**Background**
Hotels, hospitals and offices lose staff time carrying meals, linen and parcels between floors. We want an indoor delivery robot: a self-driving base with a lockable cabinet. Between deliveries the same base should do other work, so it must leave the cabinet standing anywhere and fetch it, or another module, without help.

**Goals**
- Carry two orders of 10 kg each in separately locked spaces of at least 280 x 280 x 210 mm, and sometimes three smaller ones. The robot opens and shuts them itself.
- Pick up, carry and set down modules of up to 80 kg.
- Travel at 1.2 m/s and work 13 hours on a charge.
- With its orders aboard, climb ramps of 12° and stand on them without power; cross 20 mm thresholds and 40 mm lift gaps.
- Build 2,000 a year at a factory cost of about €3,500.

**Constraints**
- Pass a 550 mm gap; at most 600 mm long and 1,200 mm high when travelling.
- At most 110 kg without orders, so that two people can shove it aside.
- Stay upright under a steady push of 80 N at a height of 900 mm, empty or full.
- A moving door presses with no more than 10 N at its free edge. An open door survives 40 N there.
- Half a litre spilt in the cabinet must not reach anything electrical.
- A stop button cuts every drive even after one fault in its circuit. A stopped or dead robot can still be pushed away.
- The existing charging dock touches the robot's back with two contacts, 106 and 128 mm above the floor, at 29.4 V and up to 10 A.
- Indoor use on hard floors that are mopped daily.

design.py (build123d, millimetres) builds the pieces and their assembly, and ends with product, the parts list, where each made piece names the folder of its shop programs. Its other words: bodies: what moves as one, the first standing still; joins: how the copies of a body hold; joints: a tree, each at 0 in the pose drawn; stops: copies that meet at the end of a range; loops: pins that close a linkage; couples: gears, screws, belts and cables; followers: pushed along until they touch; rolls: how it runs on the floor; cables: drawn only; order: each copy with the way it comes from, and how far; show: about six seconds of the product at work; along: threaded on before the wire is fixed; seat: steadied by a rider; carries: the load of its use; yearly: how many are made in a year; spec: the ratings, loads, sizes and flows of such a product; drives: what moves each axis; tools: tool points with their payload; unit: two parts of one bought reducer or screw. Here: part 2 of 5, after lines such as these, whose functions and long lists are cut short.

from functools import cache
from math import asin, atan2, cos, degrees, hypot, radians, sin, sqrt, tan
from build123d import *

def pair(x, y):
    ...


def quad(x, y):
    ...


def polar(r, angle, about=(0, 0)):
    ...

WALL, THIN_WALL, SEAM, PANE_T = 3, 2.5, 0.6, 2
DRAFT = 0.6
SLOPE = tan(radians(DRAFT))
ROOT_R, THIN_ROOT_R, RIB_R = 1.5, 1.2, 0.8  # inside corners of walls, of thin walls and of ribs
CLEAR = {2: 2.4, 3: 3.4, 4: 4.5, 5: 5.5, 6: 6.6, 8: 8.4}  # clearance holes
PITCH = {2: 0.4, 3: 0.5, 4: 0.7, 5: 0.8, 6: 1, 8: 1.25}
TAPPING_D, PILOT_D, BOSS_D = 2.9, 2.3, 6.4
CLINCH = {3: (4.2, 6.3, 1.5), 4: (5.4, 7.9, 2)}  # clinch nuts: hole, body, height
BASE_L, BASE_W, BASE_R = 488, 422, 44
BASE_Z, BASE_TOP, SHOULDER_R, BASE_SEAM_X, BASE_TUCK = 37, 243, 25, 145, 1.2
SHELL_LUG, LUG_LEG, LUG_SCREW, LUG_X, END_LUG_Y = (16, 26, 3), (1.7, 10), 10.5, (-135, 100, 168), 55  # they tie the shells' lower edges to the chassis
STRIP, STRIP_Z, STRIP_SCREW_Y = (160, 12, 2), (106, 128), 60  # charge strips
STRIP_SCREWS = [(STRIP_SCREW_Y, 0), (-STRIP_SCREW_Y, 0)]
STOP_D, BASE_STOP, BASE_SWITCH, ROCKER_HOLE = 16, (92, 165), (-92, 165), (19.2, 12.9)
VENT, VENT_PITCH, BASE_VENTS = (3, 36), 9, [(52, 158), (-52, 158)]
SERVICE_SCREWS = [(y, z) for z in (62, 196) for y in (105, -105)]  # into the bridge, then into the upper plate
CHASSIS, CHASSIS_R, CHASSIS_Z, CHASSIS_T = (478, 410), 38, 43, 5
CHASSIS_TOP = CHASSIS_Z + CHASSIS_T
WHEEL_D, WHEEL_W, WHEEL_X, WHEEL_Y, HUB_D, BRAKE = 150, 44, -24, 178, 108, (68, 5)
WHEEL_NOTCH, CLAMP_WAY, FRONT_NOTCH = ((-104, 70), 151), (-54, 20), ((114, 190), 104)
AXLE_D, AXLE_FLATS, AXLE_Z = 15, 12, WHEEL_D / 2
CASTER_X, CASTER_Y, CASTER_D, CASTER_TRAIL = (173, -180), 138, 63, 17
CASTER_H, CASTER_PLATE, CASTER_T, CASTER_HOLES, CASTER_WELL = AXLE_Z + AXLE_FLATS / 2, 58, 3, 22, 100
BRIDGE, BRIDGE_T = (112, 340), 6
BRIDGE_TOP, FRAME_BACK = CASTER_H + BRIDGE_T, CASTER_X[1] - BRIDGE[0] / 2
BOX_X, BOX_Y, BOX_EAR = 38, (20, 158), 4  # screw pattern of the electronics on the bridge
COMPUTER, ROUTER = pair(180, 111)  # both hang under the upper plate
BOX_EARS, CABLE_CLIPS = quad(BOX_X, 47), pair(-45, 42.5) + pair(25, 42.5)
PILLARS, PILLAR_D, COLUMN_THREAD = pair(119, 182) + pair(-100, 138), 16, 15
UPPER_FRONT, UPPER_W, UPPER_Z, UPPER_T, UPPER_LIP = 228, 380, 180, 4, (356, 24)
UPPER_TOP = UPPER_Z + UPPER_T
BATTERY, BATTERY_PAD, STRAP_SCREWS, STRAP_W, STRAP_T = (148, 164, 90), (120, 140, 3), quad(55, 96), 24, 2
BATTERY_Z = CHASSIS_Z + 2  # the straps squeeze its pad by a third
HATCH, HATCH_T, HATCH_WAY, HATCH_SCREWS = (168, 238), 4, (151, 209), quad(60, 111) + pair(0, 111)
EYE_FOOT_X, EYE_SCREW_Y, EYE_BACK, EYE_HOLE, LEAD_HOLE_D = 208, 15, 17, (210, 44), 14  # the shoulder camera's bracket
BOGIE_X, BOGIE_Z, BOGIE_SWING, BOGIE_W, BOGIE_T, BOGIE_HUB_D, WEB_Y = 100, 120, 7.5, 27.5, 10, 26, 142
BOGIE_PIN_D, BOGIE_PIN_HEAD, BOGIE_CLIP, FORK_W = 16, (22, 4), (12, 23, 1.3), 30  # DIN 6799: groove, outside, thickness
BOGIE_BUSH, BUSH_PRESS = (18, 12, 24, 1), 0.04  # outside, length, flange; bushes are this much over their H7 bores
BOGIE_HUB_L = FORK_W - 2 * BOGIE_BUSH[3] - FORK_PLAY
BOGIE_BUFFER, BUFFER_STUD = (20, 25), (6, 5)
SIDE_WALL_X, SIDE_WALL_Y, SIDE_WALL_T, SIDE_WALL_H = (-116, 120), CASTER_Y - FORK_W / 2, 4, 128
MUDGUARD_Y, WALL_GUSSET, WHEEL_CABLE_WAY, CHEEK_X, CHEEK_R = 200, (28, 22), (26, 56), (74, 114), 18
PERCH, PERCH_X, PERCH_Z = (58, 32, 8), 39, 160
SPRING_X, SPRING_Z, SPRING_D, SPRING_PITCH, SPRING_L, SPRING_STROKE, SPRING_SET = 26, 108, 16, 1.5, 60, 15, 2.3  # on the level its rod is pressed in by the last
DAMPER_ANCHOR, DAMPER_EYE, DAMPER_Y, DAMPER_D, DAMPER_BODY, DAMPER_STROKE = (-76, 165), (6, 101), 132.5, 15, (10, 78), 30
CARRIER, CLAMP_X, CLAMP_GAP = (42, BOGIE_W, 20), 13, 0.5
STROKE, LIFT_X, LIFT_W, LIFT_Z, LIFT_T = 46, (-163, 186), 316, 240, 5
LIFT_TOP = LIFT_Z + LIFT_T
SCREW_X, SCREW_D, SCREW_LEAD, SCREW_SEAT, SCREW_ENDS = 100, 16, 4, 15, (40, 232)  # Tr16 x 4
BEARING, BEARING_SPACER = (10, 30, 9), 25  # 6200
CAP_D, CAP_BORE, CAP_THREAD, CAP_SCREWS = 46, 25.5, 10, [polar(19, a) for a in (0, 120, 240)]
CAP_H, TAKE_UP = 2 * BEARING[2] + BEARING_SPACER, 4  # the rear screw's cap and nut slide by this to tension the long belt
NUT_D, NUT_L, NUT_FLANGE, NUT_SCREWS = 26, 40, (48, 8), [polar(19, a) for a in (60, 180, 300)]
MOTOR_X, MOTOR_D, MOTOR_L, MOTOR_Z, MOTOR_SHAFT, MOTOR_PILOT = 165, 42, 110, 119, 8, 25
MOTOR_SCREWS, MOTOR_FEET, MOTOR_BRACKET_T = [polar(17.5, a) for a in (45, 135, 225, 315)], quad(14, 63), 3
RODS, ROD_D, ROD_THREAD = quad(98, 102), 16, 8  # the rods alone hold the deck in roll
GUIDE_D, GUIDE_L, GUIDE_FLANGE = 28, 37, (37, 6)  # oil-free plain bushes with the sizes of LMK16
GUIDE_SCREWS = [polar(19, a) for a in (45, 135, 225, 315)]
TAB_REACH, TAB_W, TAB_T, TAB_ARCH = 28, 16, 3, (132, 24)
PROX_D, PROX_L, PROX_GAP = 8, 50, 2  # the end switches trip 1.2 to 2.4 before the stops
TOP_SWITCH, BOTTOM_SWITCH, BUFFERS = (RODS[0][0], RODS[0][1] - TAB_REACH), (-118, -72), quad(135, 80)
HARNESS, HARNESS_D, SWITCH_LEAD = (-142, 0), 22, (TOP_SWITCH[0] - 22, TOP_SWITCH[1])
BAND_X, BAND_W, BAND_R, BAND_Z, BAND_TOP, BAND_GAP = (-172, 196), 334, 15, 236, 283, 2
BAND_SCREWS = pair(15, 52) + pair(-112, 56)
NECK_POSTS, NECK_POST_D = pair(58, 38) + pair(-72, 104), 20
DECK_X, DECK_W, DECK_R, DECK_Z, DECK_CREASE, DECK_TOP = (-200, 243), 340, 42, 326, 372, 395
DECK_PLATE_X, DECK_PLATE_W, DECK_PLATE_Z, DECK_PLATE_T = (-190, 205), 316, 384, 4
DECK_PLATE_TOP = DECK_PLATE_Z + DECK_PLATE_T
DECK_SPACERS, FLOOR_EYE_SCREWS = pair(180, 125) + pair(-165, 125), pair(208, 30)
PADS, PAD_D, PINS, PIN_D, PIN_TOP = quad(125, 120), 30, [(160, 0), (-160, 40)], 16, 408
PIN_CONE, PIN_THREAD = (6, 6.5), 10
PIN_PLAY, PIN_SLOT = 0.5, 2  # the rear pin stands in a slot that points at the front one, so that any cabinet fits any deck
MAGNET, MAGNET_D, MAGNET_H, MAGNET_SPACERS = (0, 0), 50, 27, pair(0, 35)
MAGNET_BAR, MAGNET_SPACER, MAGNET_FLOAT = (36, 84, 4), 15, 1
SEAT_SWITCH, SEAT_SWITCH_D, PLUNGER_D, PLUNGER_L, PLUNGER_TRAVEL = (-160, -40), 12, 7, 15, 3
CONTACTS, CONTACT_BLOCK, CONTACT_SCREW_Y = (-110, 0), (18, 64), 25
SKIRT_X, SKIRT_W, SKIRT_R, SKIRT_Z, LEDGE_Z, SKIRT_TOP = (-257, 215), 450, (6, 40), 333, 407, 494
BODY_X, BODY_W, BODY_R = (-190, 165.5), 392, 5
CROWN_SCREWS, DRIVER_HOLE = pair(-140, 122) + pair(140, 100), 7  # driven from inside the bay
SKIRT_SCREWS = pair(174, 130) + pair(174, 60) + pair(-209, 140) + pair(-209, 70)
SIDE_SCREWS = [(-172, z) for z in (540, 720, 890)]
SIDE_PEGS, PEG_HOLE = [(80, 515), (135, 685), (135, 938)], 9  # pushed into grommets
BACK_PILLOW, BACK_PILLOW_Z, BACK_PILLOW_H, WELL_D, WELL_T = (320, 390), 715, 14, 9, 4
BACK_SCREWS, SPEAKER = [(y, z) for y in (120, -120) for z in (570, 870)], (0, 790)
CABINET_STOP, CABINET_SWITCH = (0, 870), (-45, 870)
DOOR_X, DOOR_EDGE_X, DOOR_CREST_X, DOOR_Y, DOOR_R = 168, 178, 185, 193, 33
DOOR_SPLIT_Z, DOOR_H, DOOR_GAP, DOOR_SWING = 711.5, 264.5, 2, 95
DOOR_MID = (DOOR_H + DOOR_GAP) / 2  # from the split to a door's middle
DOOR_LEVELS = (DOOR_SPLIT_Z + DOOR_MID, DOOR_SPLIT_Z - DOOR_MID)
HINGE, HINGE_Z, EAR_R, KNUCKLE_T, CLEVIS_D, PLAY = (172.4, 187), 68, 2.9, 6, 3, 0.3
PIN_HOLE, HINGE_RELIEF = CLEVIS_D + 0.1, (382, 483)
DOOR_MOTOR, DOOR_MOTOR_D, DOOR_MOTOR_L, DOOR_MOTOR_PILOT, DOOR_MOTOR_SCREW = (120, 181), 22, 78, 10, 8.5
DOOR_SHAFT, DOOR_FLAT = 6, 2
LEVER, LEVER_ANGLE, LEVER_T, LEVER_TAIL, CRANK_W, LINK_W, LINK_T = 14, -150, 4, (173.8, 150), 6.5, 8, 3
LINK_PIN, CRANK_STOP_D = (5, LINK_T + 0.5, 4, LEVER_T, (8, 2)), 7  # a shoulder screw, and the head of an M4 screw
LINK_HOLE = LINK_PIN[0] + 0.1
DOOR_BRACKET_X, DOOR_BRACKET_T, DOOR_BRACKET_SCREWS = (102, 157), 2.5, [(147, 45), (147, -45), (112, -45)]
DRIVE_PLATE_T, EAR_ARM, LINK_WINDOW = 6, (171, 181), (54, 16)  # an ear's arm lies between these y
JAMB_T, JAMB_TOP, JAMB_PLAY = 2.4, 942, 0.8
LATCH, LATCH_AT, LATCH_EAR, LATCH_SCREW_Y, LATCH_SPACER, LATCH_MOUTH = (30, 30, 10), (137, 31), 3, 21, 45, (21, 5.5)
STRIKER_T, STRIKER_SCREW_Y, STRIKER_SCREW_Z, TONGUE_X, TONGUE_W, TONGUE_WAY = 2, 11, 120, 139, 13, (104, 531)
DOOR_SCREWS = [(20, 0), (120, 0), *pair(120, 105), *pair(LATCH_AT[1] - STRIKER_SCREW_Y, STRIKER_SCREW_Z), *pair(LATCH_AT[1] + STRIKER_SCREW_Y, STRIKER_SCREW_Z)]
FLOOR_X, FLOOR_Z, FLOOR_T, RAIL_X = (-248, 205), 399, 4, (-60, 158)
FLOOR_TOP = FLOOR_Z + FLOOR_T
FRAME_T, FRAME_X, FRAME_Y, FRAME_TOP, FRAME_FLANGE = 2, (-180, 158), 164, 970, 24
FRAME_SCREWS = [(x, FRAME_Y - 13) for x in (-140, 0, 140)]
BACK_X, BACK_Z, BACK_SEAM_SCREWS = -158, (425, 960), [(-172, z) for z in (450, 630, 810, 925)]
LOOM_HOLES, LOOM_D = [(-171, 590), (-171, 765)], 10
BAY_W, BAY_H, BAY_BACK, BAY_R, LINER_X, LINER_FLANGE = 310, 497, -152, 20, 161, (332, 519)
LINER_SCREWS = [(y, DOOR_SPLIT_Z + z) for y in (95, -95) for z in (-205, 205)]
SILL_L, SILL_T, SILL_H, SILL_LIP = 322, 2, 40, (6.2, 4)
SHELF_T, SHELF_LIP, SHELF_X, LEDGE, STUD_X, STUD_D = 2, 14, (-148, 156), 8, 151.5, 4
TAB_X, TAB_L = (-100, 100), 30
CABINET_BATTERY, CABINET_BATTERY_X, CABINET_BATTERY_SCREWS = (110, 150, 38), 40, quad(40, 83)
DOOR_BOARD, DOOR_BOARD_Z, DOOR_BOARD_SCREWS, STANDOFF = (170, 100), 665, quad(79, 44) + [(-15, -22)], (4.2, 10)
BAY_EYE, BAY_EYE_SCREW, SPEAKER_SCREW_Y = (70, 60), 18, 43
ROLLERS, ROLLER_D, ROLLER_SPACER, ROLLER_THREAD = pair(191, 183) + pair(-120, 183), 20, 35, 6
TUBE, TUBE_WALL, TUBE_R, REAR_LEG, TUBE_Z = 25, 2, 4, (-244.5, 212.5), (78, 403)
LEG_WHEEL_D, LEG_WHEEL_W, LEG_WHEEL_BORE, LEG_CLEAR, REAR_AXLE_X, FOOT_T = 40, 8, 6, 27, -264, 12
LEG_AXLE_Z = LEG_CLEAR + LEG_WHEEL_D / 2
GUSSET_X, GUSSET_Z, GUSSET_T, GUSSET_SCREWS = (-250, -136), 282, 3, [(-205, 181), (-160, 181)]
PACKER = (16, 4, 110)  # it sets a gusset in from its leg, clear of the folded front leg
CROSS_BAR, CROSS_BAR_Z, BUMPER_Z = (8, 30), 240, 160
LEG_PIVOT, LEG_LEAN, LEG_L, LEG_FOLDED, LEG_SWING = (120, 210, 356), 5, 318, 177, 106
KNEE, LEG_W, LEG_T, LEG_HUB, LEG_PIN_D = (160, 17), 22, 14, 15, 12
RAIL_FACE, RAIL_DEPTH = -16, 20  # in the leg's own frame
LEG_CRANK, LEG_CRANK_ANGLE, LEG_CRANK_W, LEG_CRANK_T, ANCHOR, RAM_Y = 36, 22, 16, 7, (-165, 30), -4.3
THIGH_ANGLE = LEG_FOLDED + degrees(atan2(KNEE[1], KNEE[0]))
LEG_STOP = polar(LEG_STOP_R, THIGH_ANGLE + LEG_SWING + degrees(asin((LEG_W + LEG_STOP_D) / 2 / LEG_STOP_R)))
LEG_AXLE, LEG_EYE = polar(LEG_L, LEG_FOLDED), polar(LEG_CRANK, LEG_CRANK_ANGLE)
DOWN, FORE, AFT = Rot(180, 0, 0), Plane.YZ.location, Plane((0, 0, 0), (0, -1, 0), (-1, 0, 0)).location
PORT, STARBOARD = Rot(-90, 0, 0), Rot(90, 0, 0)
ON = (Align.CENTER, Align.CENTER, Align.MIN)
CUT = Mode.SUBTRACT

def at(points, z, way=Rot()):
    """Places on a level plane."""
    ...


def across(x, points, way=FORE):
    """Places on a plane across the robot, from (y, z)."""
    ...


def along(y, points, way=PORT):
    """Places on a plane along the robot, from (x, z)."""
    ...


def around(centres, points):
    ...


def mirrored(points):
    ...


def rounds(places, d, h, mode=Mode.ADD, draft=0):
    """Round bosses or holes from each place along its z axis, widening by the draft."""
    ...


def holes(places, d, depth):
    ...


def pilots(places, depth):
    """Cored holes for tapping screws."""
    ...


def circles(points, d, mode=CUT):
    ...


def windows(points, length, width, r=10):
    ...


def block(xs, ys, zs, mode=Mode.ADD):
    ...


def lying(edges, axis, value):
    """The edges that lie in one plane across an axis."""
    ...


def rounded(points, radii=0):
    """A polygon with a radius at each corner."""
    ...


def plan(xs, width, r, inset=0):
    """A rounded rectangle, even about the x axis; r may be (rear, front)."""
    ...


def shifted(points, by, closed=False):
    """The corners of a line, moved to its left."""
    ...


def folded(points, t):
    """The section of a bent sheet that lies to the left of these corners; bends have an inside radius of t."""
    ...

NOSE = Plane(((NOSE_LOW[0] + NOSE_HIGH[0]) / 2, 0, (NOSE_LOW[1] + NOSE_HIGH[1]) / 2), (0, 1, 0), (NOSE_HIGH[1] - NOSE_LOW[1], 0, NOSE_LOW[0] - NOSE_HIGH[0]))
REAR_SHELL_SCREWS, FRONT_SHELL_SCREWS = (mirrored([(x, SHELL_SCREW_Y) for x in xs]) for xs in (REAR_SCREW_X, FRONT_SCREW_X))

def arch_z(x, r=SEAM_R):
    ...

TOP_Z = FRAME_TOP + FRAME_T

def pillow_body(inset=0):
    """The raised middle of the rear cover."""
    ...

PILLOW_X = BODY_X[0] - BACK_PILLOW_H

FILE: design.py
def make_rear_cover():
    y, seat = BODY_W / 2 - WALL - SEAM, BACK_X - FRAME_T
    with BuildPart() as cover:
        block((BODY_X[0], BODY_X[0] + WALL), (-y, y), (SKIRT_TOP + SEAM, arch_z(BODY_X[0]) - SEAM))
        add(pillow_body())
        fillet([e for e in lying(cover.edges(), Axis.X, BODY_X[0]) if abs(e.center().Y) < y - 1 and abs(e.center().Z - BACK_PILLOW_Z) < BACK_PILLOW[1] / 2], ROOT_R)
        add(pillow_body(WALL), mode=CUT)
        fillet(cover.faces().sort_by(Axis.X)[-1].inner_wires()[0].edges(), ROOT_R + WALL)
        rounds(across(seat, BACK_SCREWS, AFT), WELL_D + 4.4, seat - PILLOW_X - 1, draft=1)
        rounds(across(seat - WELL_T, BACK_SCREWS, AFT), WELL_D, seat - PILLOW_X, CUT, draft=1)
        holes(across(seat, BACK_SCREWS, AFT), CLEAR[4], WELL_T)
        holes(across(PILLOW_X, [CABINET_STOP]), STOP_D + 0.2, WALL)
        with BuildSketch(Plane.YZ.offset(PILLOW_X)):
            with Locations(CABINET_SWITCH):
                Rectangle(*ROCKER_HOLE)
            with Locations(SPEAKER, (0, DOOR_BOARD_Z - 70)):
                with GridLocations(VENT_PITCH, 1, 9, 1):
                    SlotOverall(VENT[1], VENT[0], rotation=90)
        extrude(amount=WALL, mode=CUT)
    return cover.part


# ======== Doors: built as the left ones, about the robot's middle plane and the door's mid-height
DOOR_BOW = (DOOR_Y ** 2 + (DOOR_CREST_X - DOOR_EDGE_X) ** 2) / (2 * (DOOR_CREST_X - DOOR_EDGE_X))
GATE_ROOM = 0.7  # for the stub of the inner panel's gate
LEVER_TIP = polar(LEVER, LEVER_ANGLE, HINGE)
CRANK_TIP = polar(LEVER, LEVER_ANGLE, DOOR_MOTOR)
KNUCKLE_Z = HINGE_Z + PLAY
KNUCKLE_TOP = KNUCKLE_Z + KNUCKLE_T
LEVER_Z, LINK_Z, MOTOR_FLANGE_Z = KNUCKLE_Z - LEVER_T, KNUCKLE_Z + 0.25, HINGE_Z - LEVER_T  # the lever lies between the upper ear and its knuckle
DOOR_MOTOR_Z, TAIL_R = MOTOR_FLANGE_Z - DRIVE_PLATE_T, LEVER_TAIL[0] - DOOR_X - THIN_WALL
DOOR_MOTOR_SCREWS = [polar(DOOR_MOTOR_SCREW, LEVER_ANGLE + DOOR_SWING / 2 + a) for a in (90, -90)]  # clear of the crank's swing
LINK_L = hypot(HINGE[0] - DOOR_MOTOR[0], HINGE[1] - DOOR_MOTOR[1])
LINK_ANGLE = degrees(atan2(HINGE[1] - DOOR_MOTOR[1], HINGE[0] - DOOR_MOTOR[0]))
CRANK_STOP = polar((LINK_W + CRANK_STOP_D) / 2, LINK_ANGLE, polar(LEVER, LEVER_ANGLE + DOOR_SWING, DOOR_MOTOR))  # in line with the open link, so that it spares the motor's shaft


def door_outline(inset, both_corners=False, set_back=0):
    y0, y1, z = DOOR_GAP / 2 + inset + set_back, DOOR_Y - inset, DOOR_H / 2 - inset
    small, large = max(4 - inset, 1.2), DOOR_R - inset
    return rounded([(y0, -z), (y1, -z), (y1, z), (y0, z)], [small, large if both_corners else small, large, small])


def door_body(inset=0):
    with BuildPart() as body:
        extrude(Plane.YZ.offset(DOOR_X - bool(inset)) * door_outline(inset), 25, taper=1)
        with Locations((DOOR_CREST_X - DOOR_BOW, 0, 0)):
            Cylinder(DOOR_BOW - inset, 2 * DOOR_H, rotation=(0, 0, 180), mode=Mode.INTERSECT)
        fillet(body.faces().sort_by(Axis.X)[-1].edges(), THIN_ROOT_R if inset else 2.2)
    return body.part


def make_door_a():
    """The upper left door; turned over, the lower right one."""
    with BuildPart() as door:
        add(door_body())
        add(door_body(THIN_WALL), mode=CUT)
        for y, z in DOOR_SCREWS:
            length = DOOR_CREST_X - DOOR_BOW + sqrt((DOOR_BOW - THIN_WALL) ** 2 - y ** 2) - DOOR_X - THIN_WALL
            rounds(across(DOOR_X + THIN_WALL, [(y, z)]), BOSS_D, length + 1, draft=1)
            pilots(across(DOOR_X + THIN_WALL, [(y, z)]), length - 0.2)
    return door.part


def make_door_b():
    """The lower left door; turned over, the upper right one."""
    with BuildPart() as door:
        add(mirror(make_door_a(), Plane.XY, mode=Mode.PRIVATE))
    return door.part


def knuckle_plate(outline, radii, t):
    """A rib of the inner panel, about z = 0; it thins to both sides of the panel for the mould."""
    half, thin = t / 2, t / 2 - 15 * SLOPE
    with BuildPart() as rib:
        extrude(rounded(outline, radii), half + 1, both=True)
        drafted = [(DOOR_X - 15, -thin), (DOOR_X, -half), (DOOR_X + THIN_WALL, -half), (DOOR_X + THIN_WALL + 15, -thin)]
        extrude(Plane.XZ * rounded(drafted + [(u, -v) for u, v in drafted[::-1]]), DOOR_Y, both=True, mode=Mode.INTERSECT)
    return rib.part


def make_door_inner(drilled=True):
    """The inner panel with the hinge's knuckles; it suits all four doors."""
    (x, y), (u, v), r, face = HINGE, LEVER_TAIL, EAR_R + 0.2, DOOR_X + THIN_WALL
    outline = [(face, v - 20), (u + TAIL_R, v - 6), (u + TAIL_R, v + 6), (x + r, y - 8), (x + r, y + r - 0.1), (DOOR_X, y + r), (DOOR_X, v - 20)]
    knuckle = knuckle_plate(outline, [0, 3, 3, 0, r - 0.1, 0, 0], KNUCKLE_T)
    with BuildPart() as panel:
        extrude(Plane.YZ.offset(DOOR_X) * door_outline(THIN_WALL + PLAY, both_corners=True, set_back=GATE_ROOM), THIN_WALL)
        for way in (1, -1):
            block((DOOR_X, face), (y - 22, DOOR_Y), (way * (DOOR_MOTOR_Z - 2.5), way * KNUCKLE_Z), CUT)  # for the bracket's ear and the lever
            block((DOOR_X, face), (y - 3.5, DOOR_Y), (way * KNUCKLE_Z, way * DOOR_H / 2), CUT)  # the hinge pin's way in
            add(Pos(0, 0, way * (KNUCKLE_Z + KNUCKLE_T / 2)) * knuckle)
        holes(across(DOOR_X, DOOR_SCREWS), CLEAR[3], THIN_WALL)
        if drilled:
            holes(at([HINGE, LEVER_TAIL], KNUCKLE_Z) + at([HINGE, LEVER_TAIL], -KNUCKLE_Z, DOWN), PIN_HOLE, KNUCKLE_T)
    return panel.part


# ======== Chassis and bogies
CASTERS = mirrored([(x, CASTER_Y) for x in CASTER_X])
LEAD_SCREWS = [(SCREW_X, 0), (-SCREW_X, 0)]
CAP_FRAMES = [Pos(SCREW_X, 0), Pos(-SCREW_X, 0) * Rot(0, 0, 180)]
CAP_HOLES = [(way * (SCREW_X + x), way * y) for way in (1, -1) for x, y in CAP_SCREWS]
BOX_SCREWS = [p for y in BOX_Y for p in quad(BOX_X, y)]

FLANK_Y = BASE_W / 2 - WALL - (CHASSIS_Z - BASE_Z) * SLOPE
SHELL_LUGS = [Pos(x, side * (FLANK_Y - max(x + 2 - BASE_SEAM_X, 0) * SLOPE), CHASSIS_Z) * Rot(0, 0, side * (90 - DRAFT * (x > BASE_SEAM_X))) for x in LUG_X for side in (1, -1)]
SHELL_LUGS += at(pair(BASE_L / 2 - WALL - SHELL_LUG[2] * SLOPE, END_LUG_Y), CHASSIS_Z) + at(pair(BASE_W / 2 - FLANK_Y - BASE_L / 2, END_LUG_Y), CHASSIS_Z, Rot(0, 0, 180))
LUG_SCREWS = [tuple((lug * Pos(-LUG_SCREW, 0, 0)).position)[:2] for lug in SHELL_LUGS]
# At the end of a swing, a buffer's rear edge is this far behind the bogie's pin
BOGIE_STOP = (BOGIE_Z - (BOGIE_Z - CASTER_H) / cos(radians(BOGIE_SWING)) - CHASSIS_TOP - BOGIE_BUFFER[1]) / tan(radians(BOGIE_SWING))
BOGIE_BUFFER_X = BOGIE_X - BOGIE_STOP + BOGIE_BUFFER[0] / 2


def slots(points, d, travel):
    with Locations(*points):
        SlotCenterToCenter(travel, d, mode=CUT)


def make_chassis():
    ((x0, x1), inner), (way0, way1), ((well, horn), width) = WHEEL_NOTCH, CLAMP_WAY, FRONT_NOTCH
    with BuildPart() as plate:
        with BuildSketch():
            RectangleRounded(*CHASSIS, CHASSIS_R)
            windows(pair((x0 + x1) / 2, inner + 50), x1 - x0, 100)
            windows(pair((way0 + way1) / 2, SIDE_WALL_Y + 50), way1 - way0, 100, 5)  # a wheel is unclamped and let down through here
            windows(pair(well + 100, CASTER_Y), 200, width, width / 2 - 1)
            windows(pair(horn + 50, CASTER_Y + 50), 100, 100)
            circles(CASTERS[2:], CASTER_WELL)
            circles(LEAD_SCREWS, CAP_BORE)
            circles(PILLARS, CLEAR[6])
            circles(CAP_HOLES[:3], CLEAR[4])
            slots(CAP_HOLES[3:], CLEAR[4], TAKE_UP)
            windows([(0, 0)], *HATCH_WAY, 4)
            circles(HATCH_SCREWS + LUG_SCREWS, 4)
            circles(pair(BOGIE_BUFFER_X, CASTER_Y), BUFFER_STUD[0])
            circles(around([(MOTOR_X, 0)], MOTOR_FEET), 5)
        extrude(amount=CHASSIS_T)
    return plate.part


def make_bridge():
    """A channel that carries the rear casters beneath, and the wheel driver and power board above; z = 0 on the chassis."""
    x, h = BRIDGE[0] / 2, BRIDGE_TOP - CHASSIS_TOP
    with BuildPart() as bridge:
        extrude(Plane.XZ * folded([(x, 0), (x, h), (-x, h), (-x, 0)], BRIDGE_T), BRIDGE[1] / 2, both=True)
        holes(at(around(pair(0, CASTER_Y), quad(CASTER_HOLES, CASTER_HOLES)), h, DOWN), 5, BRIDGE_T)
        holes(at(BOX_SCREWS, h, DOWN), 4, BRIDGE_T)
        with BuildSketch(Plane.YZ.offset(-x)):
            circles([(END_LUG_Y, 0), (-END_LUG_Y, 0)], 16, Mode.ADD)  # arches over the tips of two lug screws
        extrude(amount=BRIDGE_T, mode=CUT)
        holes(across(-x, [(y, z - CHASSIS_TOP) for y, z in SERVICE_SCREWS[:2]]), 4, BRIDGE_T)
    return bridge.part


def side_wall(side):
    """The inner side of a bogie's fork. Its front flange stiffens the chassis there, and its rear one is the mudguard; z = 0 on the chassis."""
    (x0, x1), y, t, (toe_y, toe_z), (way_w, way_h) = SIDE_WALL_X, SIDE_WALL_Y, SIDE_WALL_T, WALL_GUSSET, WHEEL_CABLE_WAY
    with BuildPart() as wall:
        extrude(folded([(x1, toe_y), (x1, y), (x0, y), (x0, MUDGUARD_Y)], t), SIDE_WALL_H)
        extrude(Plane.YZ.offset(x1 - t) * rounded([(toe_y, toe_z), (y - 4 * t, SIDE_WALL_H), (toe_y, SIDE_WALL_H)]), t, mode=CUT)
        with BuildSketch(Plane.XZ.offset(-y)):
            circles([(BOGIE_X, BOGIE_Z - CHASSIS_TOP)], BOGIE_PIN_D, Mode.ADD)
            circles([(DAMPER_ANCHOR[0], DAMPER_ANCHOR[1] - CHASSIS_TOP)], CLEAR[8], Mode.ADD)
            circles([(DAMPER_EYE[0], DAMPER_EYE[1] - CHASSIS_TOP)], 16, Mode.ADD)  # the way of the damper's lower pin
            with Locations((WHEEL_X, 0)):
                RectangleRounded(way_w, 2 * way_h, 10)
        extrude(amount=t, mode=CUT)
        if side < 0:
            mirror(about=Plane.XZ, mode=Mode.REPLACE)
    return wall.part


def make_left_wall():
    return side_wall(1)


def make_right_wall():
    return side_wall(-1)


def make_bogie_cheek():
    """The outer side of a bogie's fork; its hole, which is its origin, is drilled in line with the wall's."""
    (x0, x1), foot = (x - BOGIE_X for x in CHEEK_X), CHASSIS_TOP - BOGIE_Z
    with BuildPart() as cheek:
        with BuildSketch():
            add(rounded([(x0, foot), (x1, foot), (CHEEK_R, CHEEK_R), (-CHEEK_R, CHEEK_R)], [0, 0, CHEEK_R - 3, CHEEK_R - 3]))
            circles([(0, 0)], BOGIE_PIN_D)
        extrude(amount=BOGIE_T)
    return cheek.part


PERCH_Y = SIDE_WALL_Y + PERCH[1] / 2

def make_spring_perch():
    """Welded to a wall; the gas spring and the upper buffer screw into it. Turned over, it suits the right side."""
    x, y = PERCH[0] / 2, PERCH[1] / 2
    with BuildPart() as perch:
        with BuildSketch():
            add(rounded([(-x, -y), (x, -y), (x, y), (-x, y)], [0, 0, 8, 8]))
            circles([(SPRING_X - PERCH_X, WEB_Y - PERCH_Y)], SPRING_D)
            circles([(BOGIE_BUFFER_X - PERCH_X, WEB_Y - PERCH_Y)], BUFFER_STUD[0])
        extrude(amount=PERCH[2])
    return perch.part


def make_upper_plate():
    """It roofs the electronics, and its turned-up rear edge keeps spills off them."""
    rear, y, (lip_w, lip_h) = FRAME_BACK + 2 * UPPER_T, UPPER_W / 2, UPPER_LIP
    edge = [(UPPER_FRONT, y), (rear + 18, y), (rear + 6, lip_w / 2)]
    with BuildPart() as plate:
        extrude(Plane.XZ * folded([(FRAME_BACK, lip_h), (FRAME_BACK, 0), (rear + 6, 0)], UPPER_T), lip_w / 2, both=True)
        holes(across(FRAME_BACK, [(u, z - UPPER_Z) for u, z in SERVICE_SCREWS[2:]]), 4, UPPER_T)
        with BuildSketch():
            add(rounded(edge + [(u, -v) for u, v in edge[::-1]], [30, 8, 0, 0, 8, 30]))
            circles(LEAD_SCREWS, NUT_FLANGE[0] + 4)
            circles([(MOTOR_X, 0)], MOTOR_D + 8)
            circles([HARNESS], HARNESS_D)
            circles(RODS, GUIDE_D + 0.3)
            circles(pair(SPRING_X, WEB_Y), SPRING_D + 4)  # the gas springs are set through these
            circles(PILLARS, CLEAR[6])
            circles(around(RODS, GUIDE_SCREWS) + around([COMPUTER, ROUTER], BOX_EARS) + REAR_SHELL_SCREWS + FRONT_SHELL_SCREWS + pair(EYE_FOOT_X, EYE_SCREW_Y), 4)
            circles([TOP_SWITCH, BOTTOM_SWITCH], PROX_D)
            circles([EYE_HOLE, SWITCH_LEAD], LEAD_HOLE_D)
        extrude(amount=UPPER_T)
    return plate.part


def lathe(profile):
    """Revolves (radius, z) corners about the z axis, in the piece that is being built."""
    revolve(Plane.XZ * rounded(profile), Axis.Z)


def tapped(places, d, pitch, depth):
    """Blind threads, with the tap drill's hole running on beyond them."""
    with Locations(*places):
        Cylinder(d / 2, depth, align=ON, mode=CUT)
        Cylinder((d - pitch) / 2, depth + 3 * pitch, align=ON, mode=CUT)


def column(d, length, screw=6):
    """A round bar with a thread in each end."""
    with BuildPart() as bar:
        Cylinder(d / 2, length, align=ON)
        chamfer(bar.edges().filter_by(GeomType.CIRCLE), 0.5)
        tapped([Pos(), Pos(0, 0, length) * DOWN], screw, PITCH[screw], COLUMN_THREAD)
    return bar.part


def make_pillar():
    return column(PILLAR_D, UPPER_Z - CHASSIS_TOP)


def make_neck_post():
    return column(NECK_POST_D, DECK_PLATE_Z - LIFT_TOP)


def ring(outer, inner, length):
    with BuildPart() as tube:
        Cylinder(outer / 2, length, align=ON)
        holes([Pos()], inner, length)
    return tube.part


CLAMP_SCREWS = [(CLAMP_X, 0), (-CLAMP_X, 0)]


def make_bogie_sole():
    """The axle's upper flat and the caster's plate lie on its underside, which is z = 0."""
    rear, half = WHEEL_X - CARRIER[0] / 2, CASTER_PLATE / 2
    edge = [(CASTER_X[0] + half, half), (CASTER_X[0] - half, half), (CASTER_X[0] - half - 20, BOGIE_W / 2), (rear, BOGIE_W / 2)]
    with BuildPart() as sole:
        with BuildSketch():
            add(rounded(edge + [(x, -y) for x, y in edge[::-1]], 5))
            circles(around([(CASTER_X[0], 0)], quad(CASTER_HOLES, CASTER_HOLES)), 5)
            circles(around([(WHEEL_X, 0)], CLAMP_SCREWS), 6)
        extrude(amount=BOGIE_T)
    return sole.part


def make_bogie_web():
    """It stands on the sole, and its origin is in the hub. Its tail carries the damper's eye and meets the gas spring, and the step before that meets the upper buffer."""
    foot, toe, eye, swing = CASTER_H + BOGIE_T - BOGIE_Z, CASTER_X[0] - BOGIE_X, Vector(DAMPER_EYE) - (BOGIE_X, BOGIE_Z), radians(BOGIE_SWING)
    tail, step, crest = SPRING_Z - BOGIE_Z, (PERCH_Z - BOGIE_BUFFER[1] - BOGIE_Z - BOGIE_STOP * tan(swing)) * cos(swing), BOGIE_HUB_D / 2 + 7
    outline = [(eye.X - 9, foot), (toe, foot), (toe, foot + 8), (crest + 14, foot + 20), (crest - 2, crest), (4 - crest, crest), (-crest - 12, step), (-BOGIE_STOP - 4, step), (-BOGIE_STOP - 7, tail), (eye.X - 9, tail)]
    with BuildPart() as web:
        with BuildSketch():
            add(rounded(outline, [0, 0, 3, 20, 15, 15, 10, 2, 3, 6]))
            circles([(0, 0)], BOGIE_HUB_D)
            circles([eye], 6)
        extrude(amount=BOGIE_T)
    return web.part


def make_bogie_hub():
    with BuildPart() as hub:
        add(ring(BOGIE_HUB_D, BOGIE_BUSH[0], BOGIE_HUB_L))
        chamfer(hub.edges().filter_by(GeomType.CIRCLE), 0.5)
    return hub.part


AXLE_SLOT = (AXLE_D + 0.1, AXLE_FLATS - CLAMP_GAP)
CARRIER_Z = CASTER_H - CLAMP_GAP - CARRIER[2]


def make_carrier():
    """The axle's lower flat lies in the slot; its upper flat stands proud, so that the screws squeeze it against the sole."""
    length, width, height = CARRIER
    with BuildPart() as carrier:
        Box(length, width, height, align=ON)
        block((-AXLE_SLOT[0] / 2, AXLE_SLOT[0] / 2), (-width / 2, width / 2), (height - AXLE_SLOT[1], height), CUT)
        holes(at(CLAMP_SCREWS, 0), CLEAR[6], height)
    return carrier.part


def make_hatch():
    """Carries the battery; six screws from beneath let both down through the chassis."""
    with BuildPart() as hatch:
        with BuildSketch():
            RectangleRounded(*HATCH, 12)
            circles(HATCH_SCREWS, CLEAR[4])
            circles(STRAP_SCREWS, 4)
        extrude(amount=HATCH_T)
    return hatch.part


def hat(inner, height, foot, t):
    """The section of a strap: inside width and height, and how far its feet reach from the middle."""
    y = inner / 2
    return folded([(-foot, 0), (-y, 0), (-y, height), (y, height), (y, 0), (foot, 0)], t)


STRAP_H = BATTERY_Z + BATTERY[2] - CHASSIS_Z


def make_battery_strap():
    y = STRAP_SCREWS[0][1]
    with BuildPart() as strap:
        extrude(Plane.YZ * hat(BATTERY[1] + 5, STRAP_H, y + 6.5, STRAP_T), STRAP_W / 2, both=True)
        holes(at(pair(0, y), 0), CLEAR[4], STRAP_T)
    return strap.part


def make_charge_strip():
    with BuildPart() as strip:
        with BuildSketch():
            SlotOverall(*STRIP[:2])
            circles(STRIP_SCREWS, CLEAR[4])
        extrude(amount=STRIP[2])
    return strip.part


EYE = NOSE.location * Pos(0, 0, -WALL - 2.5)  # the shoulder camera's face
EYE_DEPTH = EYE_BACK - WALL - 2.5


def make_camera_bracket():
    """A foot on the upper plate, and a leaf that leans back behind the shoulder camera; z = 0 on the plate."""
    low, top = (NOSE.from_local_coords((0, v, -EYE_BACK)) for v in (-12, 11))
    with BuildPart() as bracket:
        extrude(Plane.XZ * folded([(BAND_X[1] + 3, 0), (low.X, 0), (low.X, low.Z - UPPER_TOP), (top.X, top.Z - UPPER_TOP)], FRAME_T), 30, both=True)
        holes(at(pair(EYE_FOOT_X, EYE_SCREW_Y), 0), CLEAR[4], FRAME_T)
        holes([Pos(0, 0, -UPPER_TOP) * NOSE.location * Pos(x, 0, -EYE_BACK) * DOWN for x in (22, -22)], CLEAR[3], FRAME_T)
    return bracket.part


# ======== Lift
def make_bearing_cap():
    """A lead screw stands in its two bearings: the upper one carries the deck, and together they take the belts' pull."""
    r, seat, bore, depth = CAP_D / 2, BEARING[1] / 2, CAP_BORE / 2, BEARING[2]
    end = [(bore, depth), (seat, depth), (seat, 0.5), (seat + 0.5, 0), (r - 0.5, 0), (r, 0.5)]
    with BuildPart() as cap:
        lathe(end + [(u, CAP_H - z) for u, z in end[::-1]])
        tapped(at(CAP_SCREWS, 0), 4, PITCH[4], CAP_THREAD)
    return cap.part


def make_motor_bracket():
    """Its slots let the motor slide to tension the belt; z = 0 on the chassis."""
    under, y = MOTOR_Z - MOTOR_BRACKET_T - CHASSIS_TOP, MOTOR_FEET[0][1]
    with BuildPart() as bracket:
        extrude(Plane.YZ * hat(2 * (y - 18), under, y + 9, MOTOR_BRACKET_T), 26, both=True)
        holes(at([(0, 0)], under), MOTOR_PILOT + 0.3, MOTOR_BRACKET_T)
        holes(at(MOTOR_SCREWS, under), CLEAR[4], MOTOR_BRACKET_T)
        with BuildSketch():
            with Locations(*MOTOR_FEET):
                SlotOverall(CLEAR[5] + 5, CLEAR[5])
        extrude(amount=MOTOR_BRACKET_T, mode=CUT)
    return bracket.part


def make_lift_plate():
    with BuildPart() as plate:
        with BuildSketch():
            add(plan(LIFT_X, LIFT_W, 10))
            windows([(MOTOR_X + 15, 0)], MOTOR_D + 40, MOTOR_D + 10, 20)
            windows(pair(15, 112), 90, 50)
            windows([(-28, 0)], 56, 110)
            slots([((TOP_SWITCH[0] + SWITCH_LEAD[0]) / 2, TOP_SWITCH[1])], 14, TOP_SWITCH[0] - SWITCH_LEAD[0])
            circles(LEAD_SCREWS[:1], SCREW_D + 2)
            circles(around(LEAD_SCREWS[:1], NUT_SCREWS), CLEAR[5])
            slots(LEAD_SCREWS[1:], SCREW_D + 2, TAKE_UP)
            slots(around(LEAD_SCREWS[1:], NUT_SCREWS), CLEAR[5], TAKE_UP)
            circles([HARNESS], HARNESS_D)
            circles(RODS, CLEAR[ROD_THREAD])
            circles(NECK_POSTS, CLEAR[6])
            circles(BAND_SCREWS, 4)
        extrude(amount=LIFT_T)
    return plate.part


def make_stop_tab():
    """It is screwed under both rods of one side, so that it can't turn. It ends the upward stroke against their bushes and arches over the wheel's cables,
    and its front tail is the target of the upper end switch."""
    (x, _), (span, rise), half = RODS[0], TAB_ARCH, TAB_W / 2
    with BuildPart() as tab:
        extrude(Plane.XZ * hat(span, rise, x, TAB_T), half, both=True)
        with BuildSketch():
            with Locations((x, -TAB_REACH / 2), (-x, -TAB_REACH / 2)):
                SlotCenterToCenter(TAB_REACH, TAB_W, rotation=90)
        extrude(amount=TAB_T)
        holes(at([(x, 0), (-x, 0)], 0), CLEAR[ROD_THREAD], TAB_T)
    return tab.part


def make_deck_plate():
    with BuildPart() as plate:
        with BuildSketch():
            add(plan(DECK_PLATE_X, DECK_PLATE_W, 32))
            windows(pair(0, 105), 90, 60)
            windows([(112, 0)], 56, 76)
            windows([(-62, 0)], 50, 130)
            windows([CONTACTS], 12, 30, 5)
            circles(NECK_POSTS + PINS, CLEAR[6])
            circles([MAGNET], MAGNET_D + 2)
            circles(around([CONTACTS], pair(0, CONTACT_SCREW_Y)), CLEAR[4])
            circles(PADS + DECK_SPACERS + around([MAGNET], MAGNET_SPACERS), 4)
            circles([SEAT_SWITCH], SEAT_SWITCH_D + 0.3)
        extrude(amount=DECK_PLATE_T)
    return plate.part


def make_magnet_bar():
    """The magnet floats on it on a sponge washer, and so finds the cabinet's floor while the pads carry the weight; it pulls on the bar by its pin's head."""
    with BuildPart() as bar:
        with BuildSketch():
            RectangleRounded(*MAGNET_BAR[:2], 8)
            circles([(0, 0)], CLEAR[6])
            circles(MAGNET_SPACERS, CLEAR[4])
        extrude(amount=MAGNET_BAR[2])
    return bar.part


def make_locating_pin():
    r, length = PIN_D / 2, PIN_TOP - DECK_PLATE_TOP
    with BuildPart() as pin:
        lathe([(0, 0), (r - 0.5, 0), (r, 0.5), (r, length - PIN_CONE[0]), (r - PIN_CONE[1], length), (0, length)])
        tapped([Pos()], 6, 1, PIN_THREAD)
    return pin.part


# ======== Cabinet frame
def leg_frame(side):
    """A front leg's own frame: at its pivot, leaning so that the leg swings out past the base."""
    x, y, z = LEG_PIVOT
    return Pos(x, side * y, z) * Rot(side * LEG_LEAN, 0, 0)


def on_leg(side, point, y, outward=True):
    """A place in a leg's frame, y outward from the leg's middle plane, its z axis along the pivot."""
    return leg_frame(side) * Pos(point[0], side * y, point[1]) * (PORT if (side > 0) == outward else STARBOARD)


LATCH_SCREWS = around(pair(*LATCH_AT), pair(0, LATCH_SCREW_Y))
RAIL_FOOT = tuple((leg_frame(1) * Pos(0, RAIL_FACE, -RAIL_DEPTH)).position)[1:]
RAIL_Y = RAIL_FOOT[0] - (FLOOR_TOP - RAIL_FOOT[1]) * tan(radians(LEG_LEAN))


def make_cabinet_floor():
    """A plate with two leaning rails for the front legs; z = 0 on its underside."""
    foot, neck, wing = (RAIL_FOOT[0], RAIL_FOOT[1] - FLOOR_Z), RAIL_Y - 3 * FLOOR_T - 1, REAR_LEG[1] - TUBE / 2 - 1
    edge = [(FLOOR_X[1], wing), (RAIL_X[1] + 4, wing), (RAIL_X[1] + 4, neck), (RAIL_X[1], neck), (RAIL_X[0], neck), (RAIL_X[0] - 4, neck), (RAIL_X[0] - 4, wing), (FLOOR_X[0], wing)]
    radii = [6, 3, 1.5, 0, 0, 1.5, 3, 3]
    with BuildPart() as floor:
        extrude(rounded(edge + [(x, -y) for x, y in edge[::-1]], radii + radii[::-1]), FLOOR_T)
        section = folded([foot, (RAIL_Y, FLOOR_T), (-RAIL_Y, FLOOR_T), (-foot[0], foot[1])], FLOOR_T)
        extrude(Plane.YZ.offset(RAIL_X[0]) * section, RAIL_X[1] - RAIL_X[0])
        for side in (1, -1):
            holes([Pos(0, 0, -FLOOR_Z) * on_leg(side, p, RAIL_FACE, False) for p in ((0, 0), LEG_STOP)], CLEAR[8], FLOOR_T)
            holes([Pos(0, 0, -FLOOR_Z) * on_leg(side, ANCHOR, RAIL_FACE, False)], CLEAR[6], FLOOR_T)
        holes(at(PINS[:1], 0), PIN_D + PIN_PLAY, FLOOR_T)
        holes(at(SKIRT_SCREWS, 0), CLEAR[3], FLOOR_T)
        holes(at(mirrored(GUSSET_SCREWS), 0), CLEAR[6], FLOOR_T)
        holes(at(mirrored(FRAME_SCREWS) + LATCH_SCREWS, 0), 4, FLOOR_T)
        holes(at(ROLLERS, 0), ROLLER_THREAD, FLOOR_T)
        holes(at(around([(CABINET_BATTERY_X, 0)], CABINET_BATTERY_SCREWS) + around([CONTACTS], pair(0, CONTACT_SCREW_Y)), 0), 4, FLOOR_T)
        with BuildSketch():
            with Locations(PINS[1]):
                SlotCenterToCenter(PIN_SLOT, PIN_D + PIN_PLAY, rotation=degrees(atan2(PINS[0][1] - PINS[1][1], PINS[0][0] - PINS[1][0])))
            with Locations(CONTACTS):
                RectangleRounded(CONTACT_BLOCK[0] + 0.6, 36.6, 2)
            with Locations(*pair(-60, 85)):
                RectangleRounded(76, 80, 10)
        extrude(amount=FLOOR_T, mode=CUT)
    return floor.part


# The steel tray lies under the liner's floor, and so slopes with its draft
TRAY = Pos(BAY_BACK, 0, DOOR_SPLIT_Z - BAY_H / 2 - WALL) * Rot(0, DRAFT, 0) * Pos(-BAY_BACK, 0, -FRAME_T)


def side_plate(side):
    """z = 0 on the cabinet's floor."""
    y, height = FRAME_Y + FRAME_T, FRAME_TOP - FLOOR_TOP

    def through(points):
        return along(FRAME_Y, [(x, z - FLOOR_TOP) for x, z in points])

    with BuildPart() as plate:
        section = folded([(y - FRAME_FLANGE, 0), (y, 0), (y, height), (y - FRAME_FLANGE, height)], FRAME_T)
        extrude(Plane.YZ.offset(BACK_X) * section, FRAME_X[1] - BACK_X)
        block((FRAME_X[0], BACK_X), (FRAME_Y, y), (BACK_Z[0] - FLOOR_TOP, BACK_Z[1] - FLOOR_TOP))
        holes(at(FRAME_SCREWS, 0), CLEAR[4], FRAME_T)
        holes(at(FRAME_SCREWS, height, DOWN), CLINCH[4][0], FRAME_T)
        holes(through(BACK_SEAM_SCREWS), CLEAR[4], FRAME_T)
        holes(through(SIDE_SCREWS), CLEAR[3], FRAME_T)
        holes(through(LOOM_HOLES), LOOM_D, FRAME_T)
        holes(through(SIDE_PEGS), PEG_HOLE, FRAME_T)
        holes(through([(x, level + side * z) for level in DOOR_LEVELS for x, z in DOOR_BRACKET_SCREWS]), CLINCH[3][0], FRAME_T)
        with BuildSketch(Plane.XZ.offset(-y)):
            with Locations(*[(-30, level - FLOOR_TOP + up) for level, up in zip(DOOR_LEVELS, (-15, 35))]):
                RectangleRounded(190, 120, 15)
            with Locations(*[(DOOR_MOTOR[0] + 5, level - FLOOR_TOP + side * (LINK_Z + 1)) for level in DOOR_LEVELS]):
                RectangleRounded(*LINK_WINDOW, 2)
            with Locations(*[(x, (TRAY * Pos(x, 0, FRAME_T / 2)).position.Z - FLOOR_TOP) for x in TAB_X]):
                Rectangle(TAB_L + 0.3, FRAME_T + 0.2, rotation=-DRAFT)
        extrude(amount=FRAME_T, mode=CUT)
        if side < 0:
            mirror(about=Plane.XZ, mode=Mode.REPLACE)
    return plate.part


def make_left_side_plate():
    return side_plate(1)


def make_right_side_plate():
    return side_plate(-1)


def make_liner_tray():
    with BuildPart() as tray:
        with BuildSketch():
            RectangleRounded(2 * -BAY_BACK, 2 * FRAME_Y - 0.4, 3)
            with Locations(*[(x, 0) for x in TAB_X]):
                Rectangle(TAB_L, 2 * (FRAME_Y + FRAME_T))
            windows(pair(-85, 78), 80, 90)
            windows([(CABINET_BATTERY_X, 0)], CABINET_BATTERY[0] + 14, CABINET_BATTERY[1] + 40)  # with the liner drawn, the battery lifts out here
            circles(LATCH_SCREWS, DRIVER_HOLE)
            circles(mirrored(FRAME_SCREWS), DRIVER_HOLE + 3)  # the walls' foot screws go in through these
        extrude(amount=FRAME_T)
    return tray.part


SPEAKER_SCREWS = [(SPEAKER[0] + y, SPEAKER[1]) for y in (SPEAKER_SCREW_Y, -SPEAKER_SCREW_Y)]
BAY_EYE_SCREWS = around([BAY_EYE], pair(0, BAY_EYE_SCREW))
BOARD_STANDOFFS = [(-y, DOOR_BOARD_Z + z) for y, z in DOOR_BOARD_SCREWS]


def make_back_plate():
    """x = 0 on its front face, z = 0 at its lower edge."""
    reach = FRAME_X[0] - BACK_X

    def through(points):
        return across(0, [(y, z - BACK_Z[0]) for y, z in points], AFT)

    def flanges(points):
        return along(-FRAME_Y, [(x - BACK_X, z - BACK_Z[0]) for x, z in points])

    with BuildPart() as plate:
        extrude(folded([(reach, -FRAME_Y), (0, -FRAME_Y), (0, FRAME_Y), (reach, FRAME_Y)], FRAME_T), BACK_Z[1] - BACK_Z[0])
        holes(through(LINER_SCREWS + BACK_SCREWS + SPEAKER_SCREWS), CLINCH[4][0], FRAME_T)
        holes(through(BOARD_STANDOFFS), STANDOFF[0], FRAME_T)
        holes(through([(0, DOOR_SPLIT_Z)]), 10, FRAME_T)  # clears the stump of the liner's sprue
        holes(flanges(BACK_SEAM_SCREWS), CLINCH[4][0], 2 * FRAME_Y)
        holes(flanges(SIDE_SCREWS), CLEAR[3], 2 * FRAME_Y)
        holes(flanges(LOOM_HOLES), LOOM_D, 2 * FRAME_Y)
        with BuildSketch(Plane.YZ):
            with Locations((0, 125), (0, 455)):
                RectangleRounded(140, 90, 15)
        extrude(amount=-FRAME_T, mode=CUT)
    return plate.part


def make_top_plate():
    with BuildPart() as plate:
        with BuildSketch():
            RectangleRounded(2 * FRAME_X[1] - 8, 2 * FRAME_Y - 4, 6)
            windows([(-70, 0)], 110, 220)
            windows(pair(FRAME_X[1], LATCH_AT[1]), 2 * (FRAME_X[1] - TONGUE_X + 4), LATCH_MOUTH[0], 3)  # the strikers run in over these notches
            circles(mirrored(FRAME_SCREWS), CLEAR[4])
            circles(CROWN_SCREWS, CLEAR[3])
            circles(LATCH_SCREWS + BAY_EYE_SCREWS, CLINCH[4][0])
            circles([BAY_EYE], 12)
        extrude(amount=FRAME_T)
    return plate.part


def bay_body(inset=0):
    """The liner's outside, widening towards the doors; z = 0 at its mid-height."""
    out = WALL - inset
    with BuildPart() as body:
        with BuildSketch(Plane.YZ.offset(BAY_BACK - out)):
            RectangleRounded(BAY_W + 2 * out * (1 - SLOPE), BAY_H + 2 * out * (1 - SLOPE), BAY_R + out)
        extrude(amount=LINER_X + bool(inset) - BAY_BACK + out, taper=-DRAFT)
        fillet(body.edges().group_by(Axis.X)[0], 3 + out)
    return body.part


RIB_ROOT = 3.6
SHELF_Z = DOOR_SPLIT_Z + SHELF_LIP / 2 - SHELF_T  # its underside
DIVIDER_T = 2
STUDS = [Pos(STUD_X, side * (BAY_W / 2 + (STUD_X - BAY_BACK) * SLOPE), SHELF_Z + SHELF_T / 2 - DOOR_SPLIT_Z) * Rot(0, 0, side * DRAFT) * way for side, way in ((1, PORT), (-1, STARBOARD))]


def make_liner(drilled=True):
    """One tall bay. Two ledges carry the shelf, two studs keep it in, and twin ribs on the back wall hold the divider."""
    screws = [(y, z - DOOR_SPLIT_Z) for y, z in LINER_SCREWS]
    ledge_z, wings = SHELF_Z - DOOR_SPLIT_Z, HINGE_RELIEF[1] / 2 - 0.5
    with BuildPart() as liner:
        add(bay_body())
        with BuildSketch(Plane.YZ.offset(LINER_X - WALL)):
            RectangleRounded(*LINER_FLANGE, 8)
            for z0, z1 in ((-wings, SKIRT_TOP - DOOR_SPLIT_Z), (JAMB_TOP + SEAM - DOOR_SPLIT_Z, wings)):  # they carry the jambs on behind the skirt and the crown
                with Locations((0, (z0 + z1) / 2)):
                    RectangleRounded(HINGE_RELIEF[0] - 1, z1 - z0, 2)
        extrude(amount=WALL)
        fillet(liner.edges(Select.NEW), ROOT_R)
        add(bay_body(WALL), mode=CUT)
        for side in (1, -1):
            sections = []
            for x, t in ((BAY_BACK - 1, RIB_ROOT), (SHELF_X[1] - 20, 1.4)):
                y = BAY_W / 2 + (x - BAY_BACK) * SLOPE
                sections.append(Plane.YZ.offset(x) * rounded([(side * (y - LEDGE), ledge_z - t), (side * (y + 1), ledge_z - t), (side * (y + 1), ledge_z), (side * (y - LEDGE), ledge_z)]))
            loft(sections, ruled=True)
            fillet(liner.edges(Select.NEW), RIB_R)
            with BuildSketch(Plane.YZ.offset(BAY_BACK - 1)):
                with Locations((side * (DIVIDER_T / 2 + 1.2), (BAY_H / 2 + 20) / 2)):
                    Rectangle(2, BAY_H / 2 - 40)
            extrude(amount=15, taper=1)
            fillet(liner.edges(Select.NEW), RIB_R)
        rounds(across(BACK_X, screws), 11, WALL + 1, draft=2)
        rounds(across(BACK_X, [(0, 0)]), 5.2, WALL + 1, draft=2)  # the sprue's stump
        holes(across(BACK_X, screws), 6.5, WALL)
        holes(across(BACK_X, screws), CLEAR[4], 2 * WALL + 1)
        if drilled:
            holes(at([BAY_EYE], BAY_H / 2), 12, 10)
            holes(at(CROWN_SCREWS, BAY_H / 2), DRIVER_HOLE, 10)
            holes([stud * Pos(0, 0, -1) for stud in STUDS], STUD_D, WALL + 2)
    return liner.part


SILL_SECTION = [(0, 0), (SILL_T, 0), (SILL_T, SILL_H - SILL_LIP[1] - 1), (SILL_LIP[0], SILL_H - 1), (SILL_LIP[0], SILL_H), (SILL_LIP[0] - 2, SILL_H), (0, SILL_H - SILL_LIP[1])]


def make_sill():
    """Solvent-welded along the liner's flange, it makes the bay's floor a tub of 2.5 litres that can be wiped out, and that still holds half a litre facing down 12 degrees; its lip takes what runs down the doors, and roofs the strikers."""
    with BuildPart() as sill:
        extrude(Plane.XZ * rounded(SILL_SECTION), SILL_L / 2, both=True)
    return sill.part


DIVIDER_TAB_X = (-70, 110)


def make_shelf():
    """It comes out when it is lifted over the studs; z = 0 on its underside."""
    x0, x1 = SHELF_X
    y0, y1 = (BAY_W / 2 - 0.8 + (x - BAY_BACK) * SLOPE for x in SHELF_X)
    with BuildPart() as shelf:
        low = SHELF_T - SHELF_LIP
        extrude(Plane.XZ * folded([(x1, low), (x1, SHELF_T), (x0, SHELF_T), (x0, low)], SHELF_T), BAY_W / 2 - LEDGE - 2, both=True)
        extrude(rounded([(x0 + 8, -y0), (x1 - 8, -y1), (x1 - 8, y1), (x0 + 8, y0)], 2), SHELF_T)
        with BuildSketch():
            with Locations(*[(x, 0) for x in DIVIDER_TAB_X]):
                Rectangle(TAB_L + 0.5, DIVIDER_T + 0.3)
        extrude(amount=SHELF_T, mode=CUT)
    return shelf.part


def make_divider():
    """Removable; it splits the upper bay, and its tabs drop into the shelf."""
    height = BAY_H / 2 - SHELF_LIP / 2 - 6
    with BuildPart() as divider:
        with BuildSketch():
            add(rounded([(BAY_BACK + 4, 0), (SHELF_X[1], 0), (SHELF_X[1], height), (BAY_BACK + 4, height)], 5))
            with Locations(*[(x, 0) for x in DIVIDER_TAB_X]):
                RectangleRounded(TAB_L, 8, 1.5)
        extrude(amount=DIVIDER_T)
    return divider.part


# ======== Door drive
def ear_outline(inner):
    """A plate that hooks forward through the jamb, and round the door's swinging edge to the hinge."""
    (x0, x1), (x, y), (low, high), out = DOOR_BRACKET_X, HINGE, EAR_ARM, BODY_W / 2 - WALL - 0.6
    corners = [(x + EAR_R, low), (x + EAR_R, y + EAR_R), (x - EAR_R - 0.4, y + EAR_R), (x - EAR_R + 0.9, high), (x1, high), (x1, out), (x0, out), (x0, inner)]
    step = [(x1, inner), (x1, low)] * (inner < low)
    return rounded(corners + step, [5, EAR_R, EAR_R - 0.1, 1.5, 1.5, 3, 3, 0, 0, 1.5][:len(corners + step)])

def make_door_bracket():
    """An angle: its web is screwed to the side plate, and its flange is the door's idle ear. The drive plate is welded on the web's free edge."""
    (x0, x1), web, t = DOOR_BRACKET_X, FRAME_Y + FRAME_T, DOOR_BRACKET_T
    with BuildPart() as bracket:
        extrude(Plane.YZ.offset(x0) * folded([(web, DOOR_MOTOR_Z), (web, -HINGE_Z), (EAR_ARM[0] + 2, -HINGE_Z)], t), x1 - x0)
        extrude(Pos(0, 0, -HINGE_Z) * ear_outline(EAR_ARM[0]), t)
        holes(at([HINGE], -HINGE_Z), PIN_HOLE, t)
        holes(along(web, DOOR_BRACKET_SCREWS), CLEAR[3], t)
    return bracket.part


def make_drive_plate():
    """It carries the motor, the crank's stop and the driven ear, and so closes the loop of force when an open door is pushed."""
    with BuildPart() as plate:
        with BuildSketch():
            add(ear_outline(FRAME_Y + FRAME_T))
            circles([HINGE], PIN_HOLE)
            circles([DOOR_MOTOR], DOOR_MOTOR_PILOT + 0.2)
            circles(around([DOOR_MOTOR], DOOR_MOTOR_SCREWS), CLEAR[2])
            circles([CRANK_STOP], 4)
        extrude(amount=DRIVE_PLATE_T)
    return plate.part


def make_door_link():
    with BuildPart() as link:
        with BuildSketch():
            with Locations((LINK_L / 2, 0)):
                SlotCenterToCenter(LINK_L, LINK_W)
            circles([(0, 0), (LINK_L, 0)], LINK_HOLE)
        extrude(amount=LINK_T)
    return link.part


def make_door_lever():
    """It turns on the hinge pin, and its tail is pinned to the knuckle and lies against the inner panel."""
    (x, y), (u, v), (tail_x, tail_y), r, face = HINGE, LEVER_TIP, LEVER_TAIL, LINK_W / 2, DOOR_X + THIN_WALL
    outline = [(face, tail_y - TAIL_R), (tail_x + TAIL_R, tail_y - TAIL_R), (tail_x + TAIL_R, tail_y + 6), (x + EAR_R, y - 8), (x + EAR_R, y + EAR_R), (x - EAR_R, y + EAR_R),
               (u - r, v + 2.5), (u - r, v - 3.2), (face, v - 8)]
    with BuildPart() as lever:
        with BuildSketch():
            add(rounded(outline, [2, 3, 3, 0, 2.5, 2, 3, 3, 2]))
            circles([HINGE, LEVER_TAIL], PIN_HOLE)
            circles([LEVER_TIP], LINK_PIN[2])
        extrude(amount=LEVER_T)
    return lever.part


def d_shape(d, flat):
    """A shaft's section with one flat, which faces +x."""
    with BuildSketch() as section:
        Circle(d / 2)
        with Locations((flat + d / 2, 0)):
            Rectangle(d, d, mode=CUT)
    return section.sketch


def make_door_crank():
    """The motor shaft's flat drives it, and retaining compound takes up the play."""
    with BuildPart() as crank:
        with BuildSketch():
            Circle(DOOR_SHAFT / 2 + 3)
            with Locations((LEVER / 2, 0)):
                SlotCenterToCenter(LEVER, CRANK_W)
            circles([(LEVER, 0)], LINK_W, Mode.ADD)
            circles([(LEVER, 0)], LINK_PIN[2])
        extrude(amount=LEVER_T)
        extrude(d_shape(DOOR_SHAFT + 0.15, DOOR_FLAT + 0.075), LEVER_T, mode=CUT)
    return crank.part


LATCH_Z = TOP_Z - DOOR_SPLIT_Z  # the latches' seats, above and below the doors' split
STRIKER_Z = LATCH_Z - DOOR_MID + 1 + STRIKER_T  # the tongue's outer face, from the door's middle


def make_striker():
    """An angle on the door's inner panel; the latch's bolt drops into its tongue. Its origin is on its outer corner."""
    reach, drop, half = DOOR_X - TONGUE_X, STRIKER_Z - STRIKER_SCREW_Z, STRIKER_SCREW_Y + 6
    with BuildPart() as striker:
        extrude(Plane.XZ * folded([(0, -drop - 6), (0, 0), (-10, 0)], STRIKER_T), half, both=True)
        with BuildSketch(Plane.XY):
            add(plan((-reach, -6), TONGUE_W, (4, 1)))
            windows([(7.5 - reach, 0)], 7, 7, 1)
        extrude(amount=-STRIKER_T)
        holes(across(0, [(y, -drop) for y in (STRIKER_SCREW_Y, -STRIKER_SCREW_Y)], AFT), CLEAR[3], STRIKER_T)
    return striker.part


# ======== Legs
def make_rear_leg():
    with BuildPart() as leg:
        with BuildSketch():
            RectangleRounded(TUBE, TUBE, TUBE_R)
            RectangleRounded(TUBE - 2 * TUBE_WALL, TUBE - 2 * TUBE_WALL, TUBE_R - TUBE_WALL, mode=CUT)
        extrude(amount=TUBE_Z[1] - TUBE_Z[0])
    return leg.part


def make_rear_foot():
    """Welded into the leg's end; it runs between twin wheels. Flat, with its origin on their axle."""
    x, top, plug = REAR_LEG[0] - REAR_AXLE_X, TUBE_Z[0] - LEG_AXLE_Z, TUBE / 2 - TUBE_WALL - 0.2
    outline = [(-12, -14), (x + TUBE / 2, -14), (x + TUBE / 2, top), (x + plug, top), (x + plug, top + 20), (x - plug, top + 20), (x - plug, top), (x - TUBE / 2, top), (-12, 8)]
    with BuildPart() as foot:
        with BuildSketch():
            add(rounded(outline, [11, 22, 0, 0, 3, 3, 0, 0, 11]))
            circles([(0, 0)], 5)
        extrude(amount=FOOT_T)
    return foot.part


def make_cross_bar():
    with BuildPart() as bar:
        Box(CROSS_BAR[0], 2 * REAR_LEG[1] - TUBE, CROSS_BAR[1])
    return bar.part


def make_gusset_packer():
    with BuildPart() as packer:
        Box(*PACKER, align=ON)
    return packer.part


def gusset(side):
    """Welded to a rear leg's packer, and screwed under the cabinet's floor; z = 0 there."""
    y, low = REAR_LEG[1] - TUBE / 2 - PACKER[1], GUSSET_Z - FLOOR_Z
    with BuildPart() as plate:
        extrude(Plane.YZ.offset(GUSSET_X[0]) * folded([(y, low), (y, 0), (DECK_W / 2 + 4, 0)], GUSSET_T), GUSSET_X[1] - GUSSET_X[0])
        holes(at(GUSSET_SCREWS, 0, DOWN), CLEAR[6], GUSSET_T)
        if side < 0:
            mirror(about=Plane.XZ, mode=Mode.REPLACE)
    return plate.part


def make_left_gusset():
    return gusset(1)


def make_right_gusset():
    return gusset(-1)


LEG_KNEE = polar(hypot(*KNEE), THIGH_ANGLE)
SHIN_ANGLE = degrees(atan2(LEG_AXLE[1] - LEG_KNEE[1], LEG_AXLE[0] - LEG_KNEE[0]))
LEG_WHEEL_SEAT = 2  # outward from the leg's middle plane
LEG_WEB_Z, LEG_GATE = LEG_T / 2 - WALL, (LEG_KNEE[0] + 4, LEG_KNEE[1] - LEG_W / 2)


def leg_outline(start, end, inset=0):
    """The kneed strip between two distances: from the pivot along the thigh, and from the axle along the shin."""
    line, half = [polar(start, THIGH_ANGLE), LEG_KNEE, polar(-end, SHIN_ANGLE, LEG_AXLE)], LEG_W / 2 - inset
    return rounded(shifted(line, half) + shifted(line, -half)[::-1], [half - 1, 40 + half, half - 1, half - 1, 40 - half, half - 1])
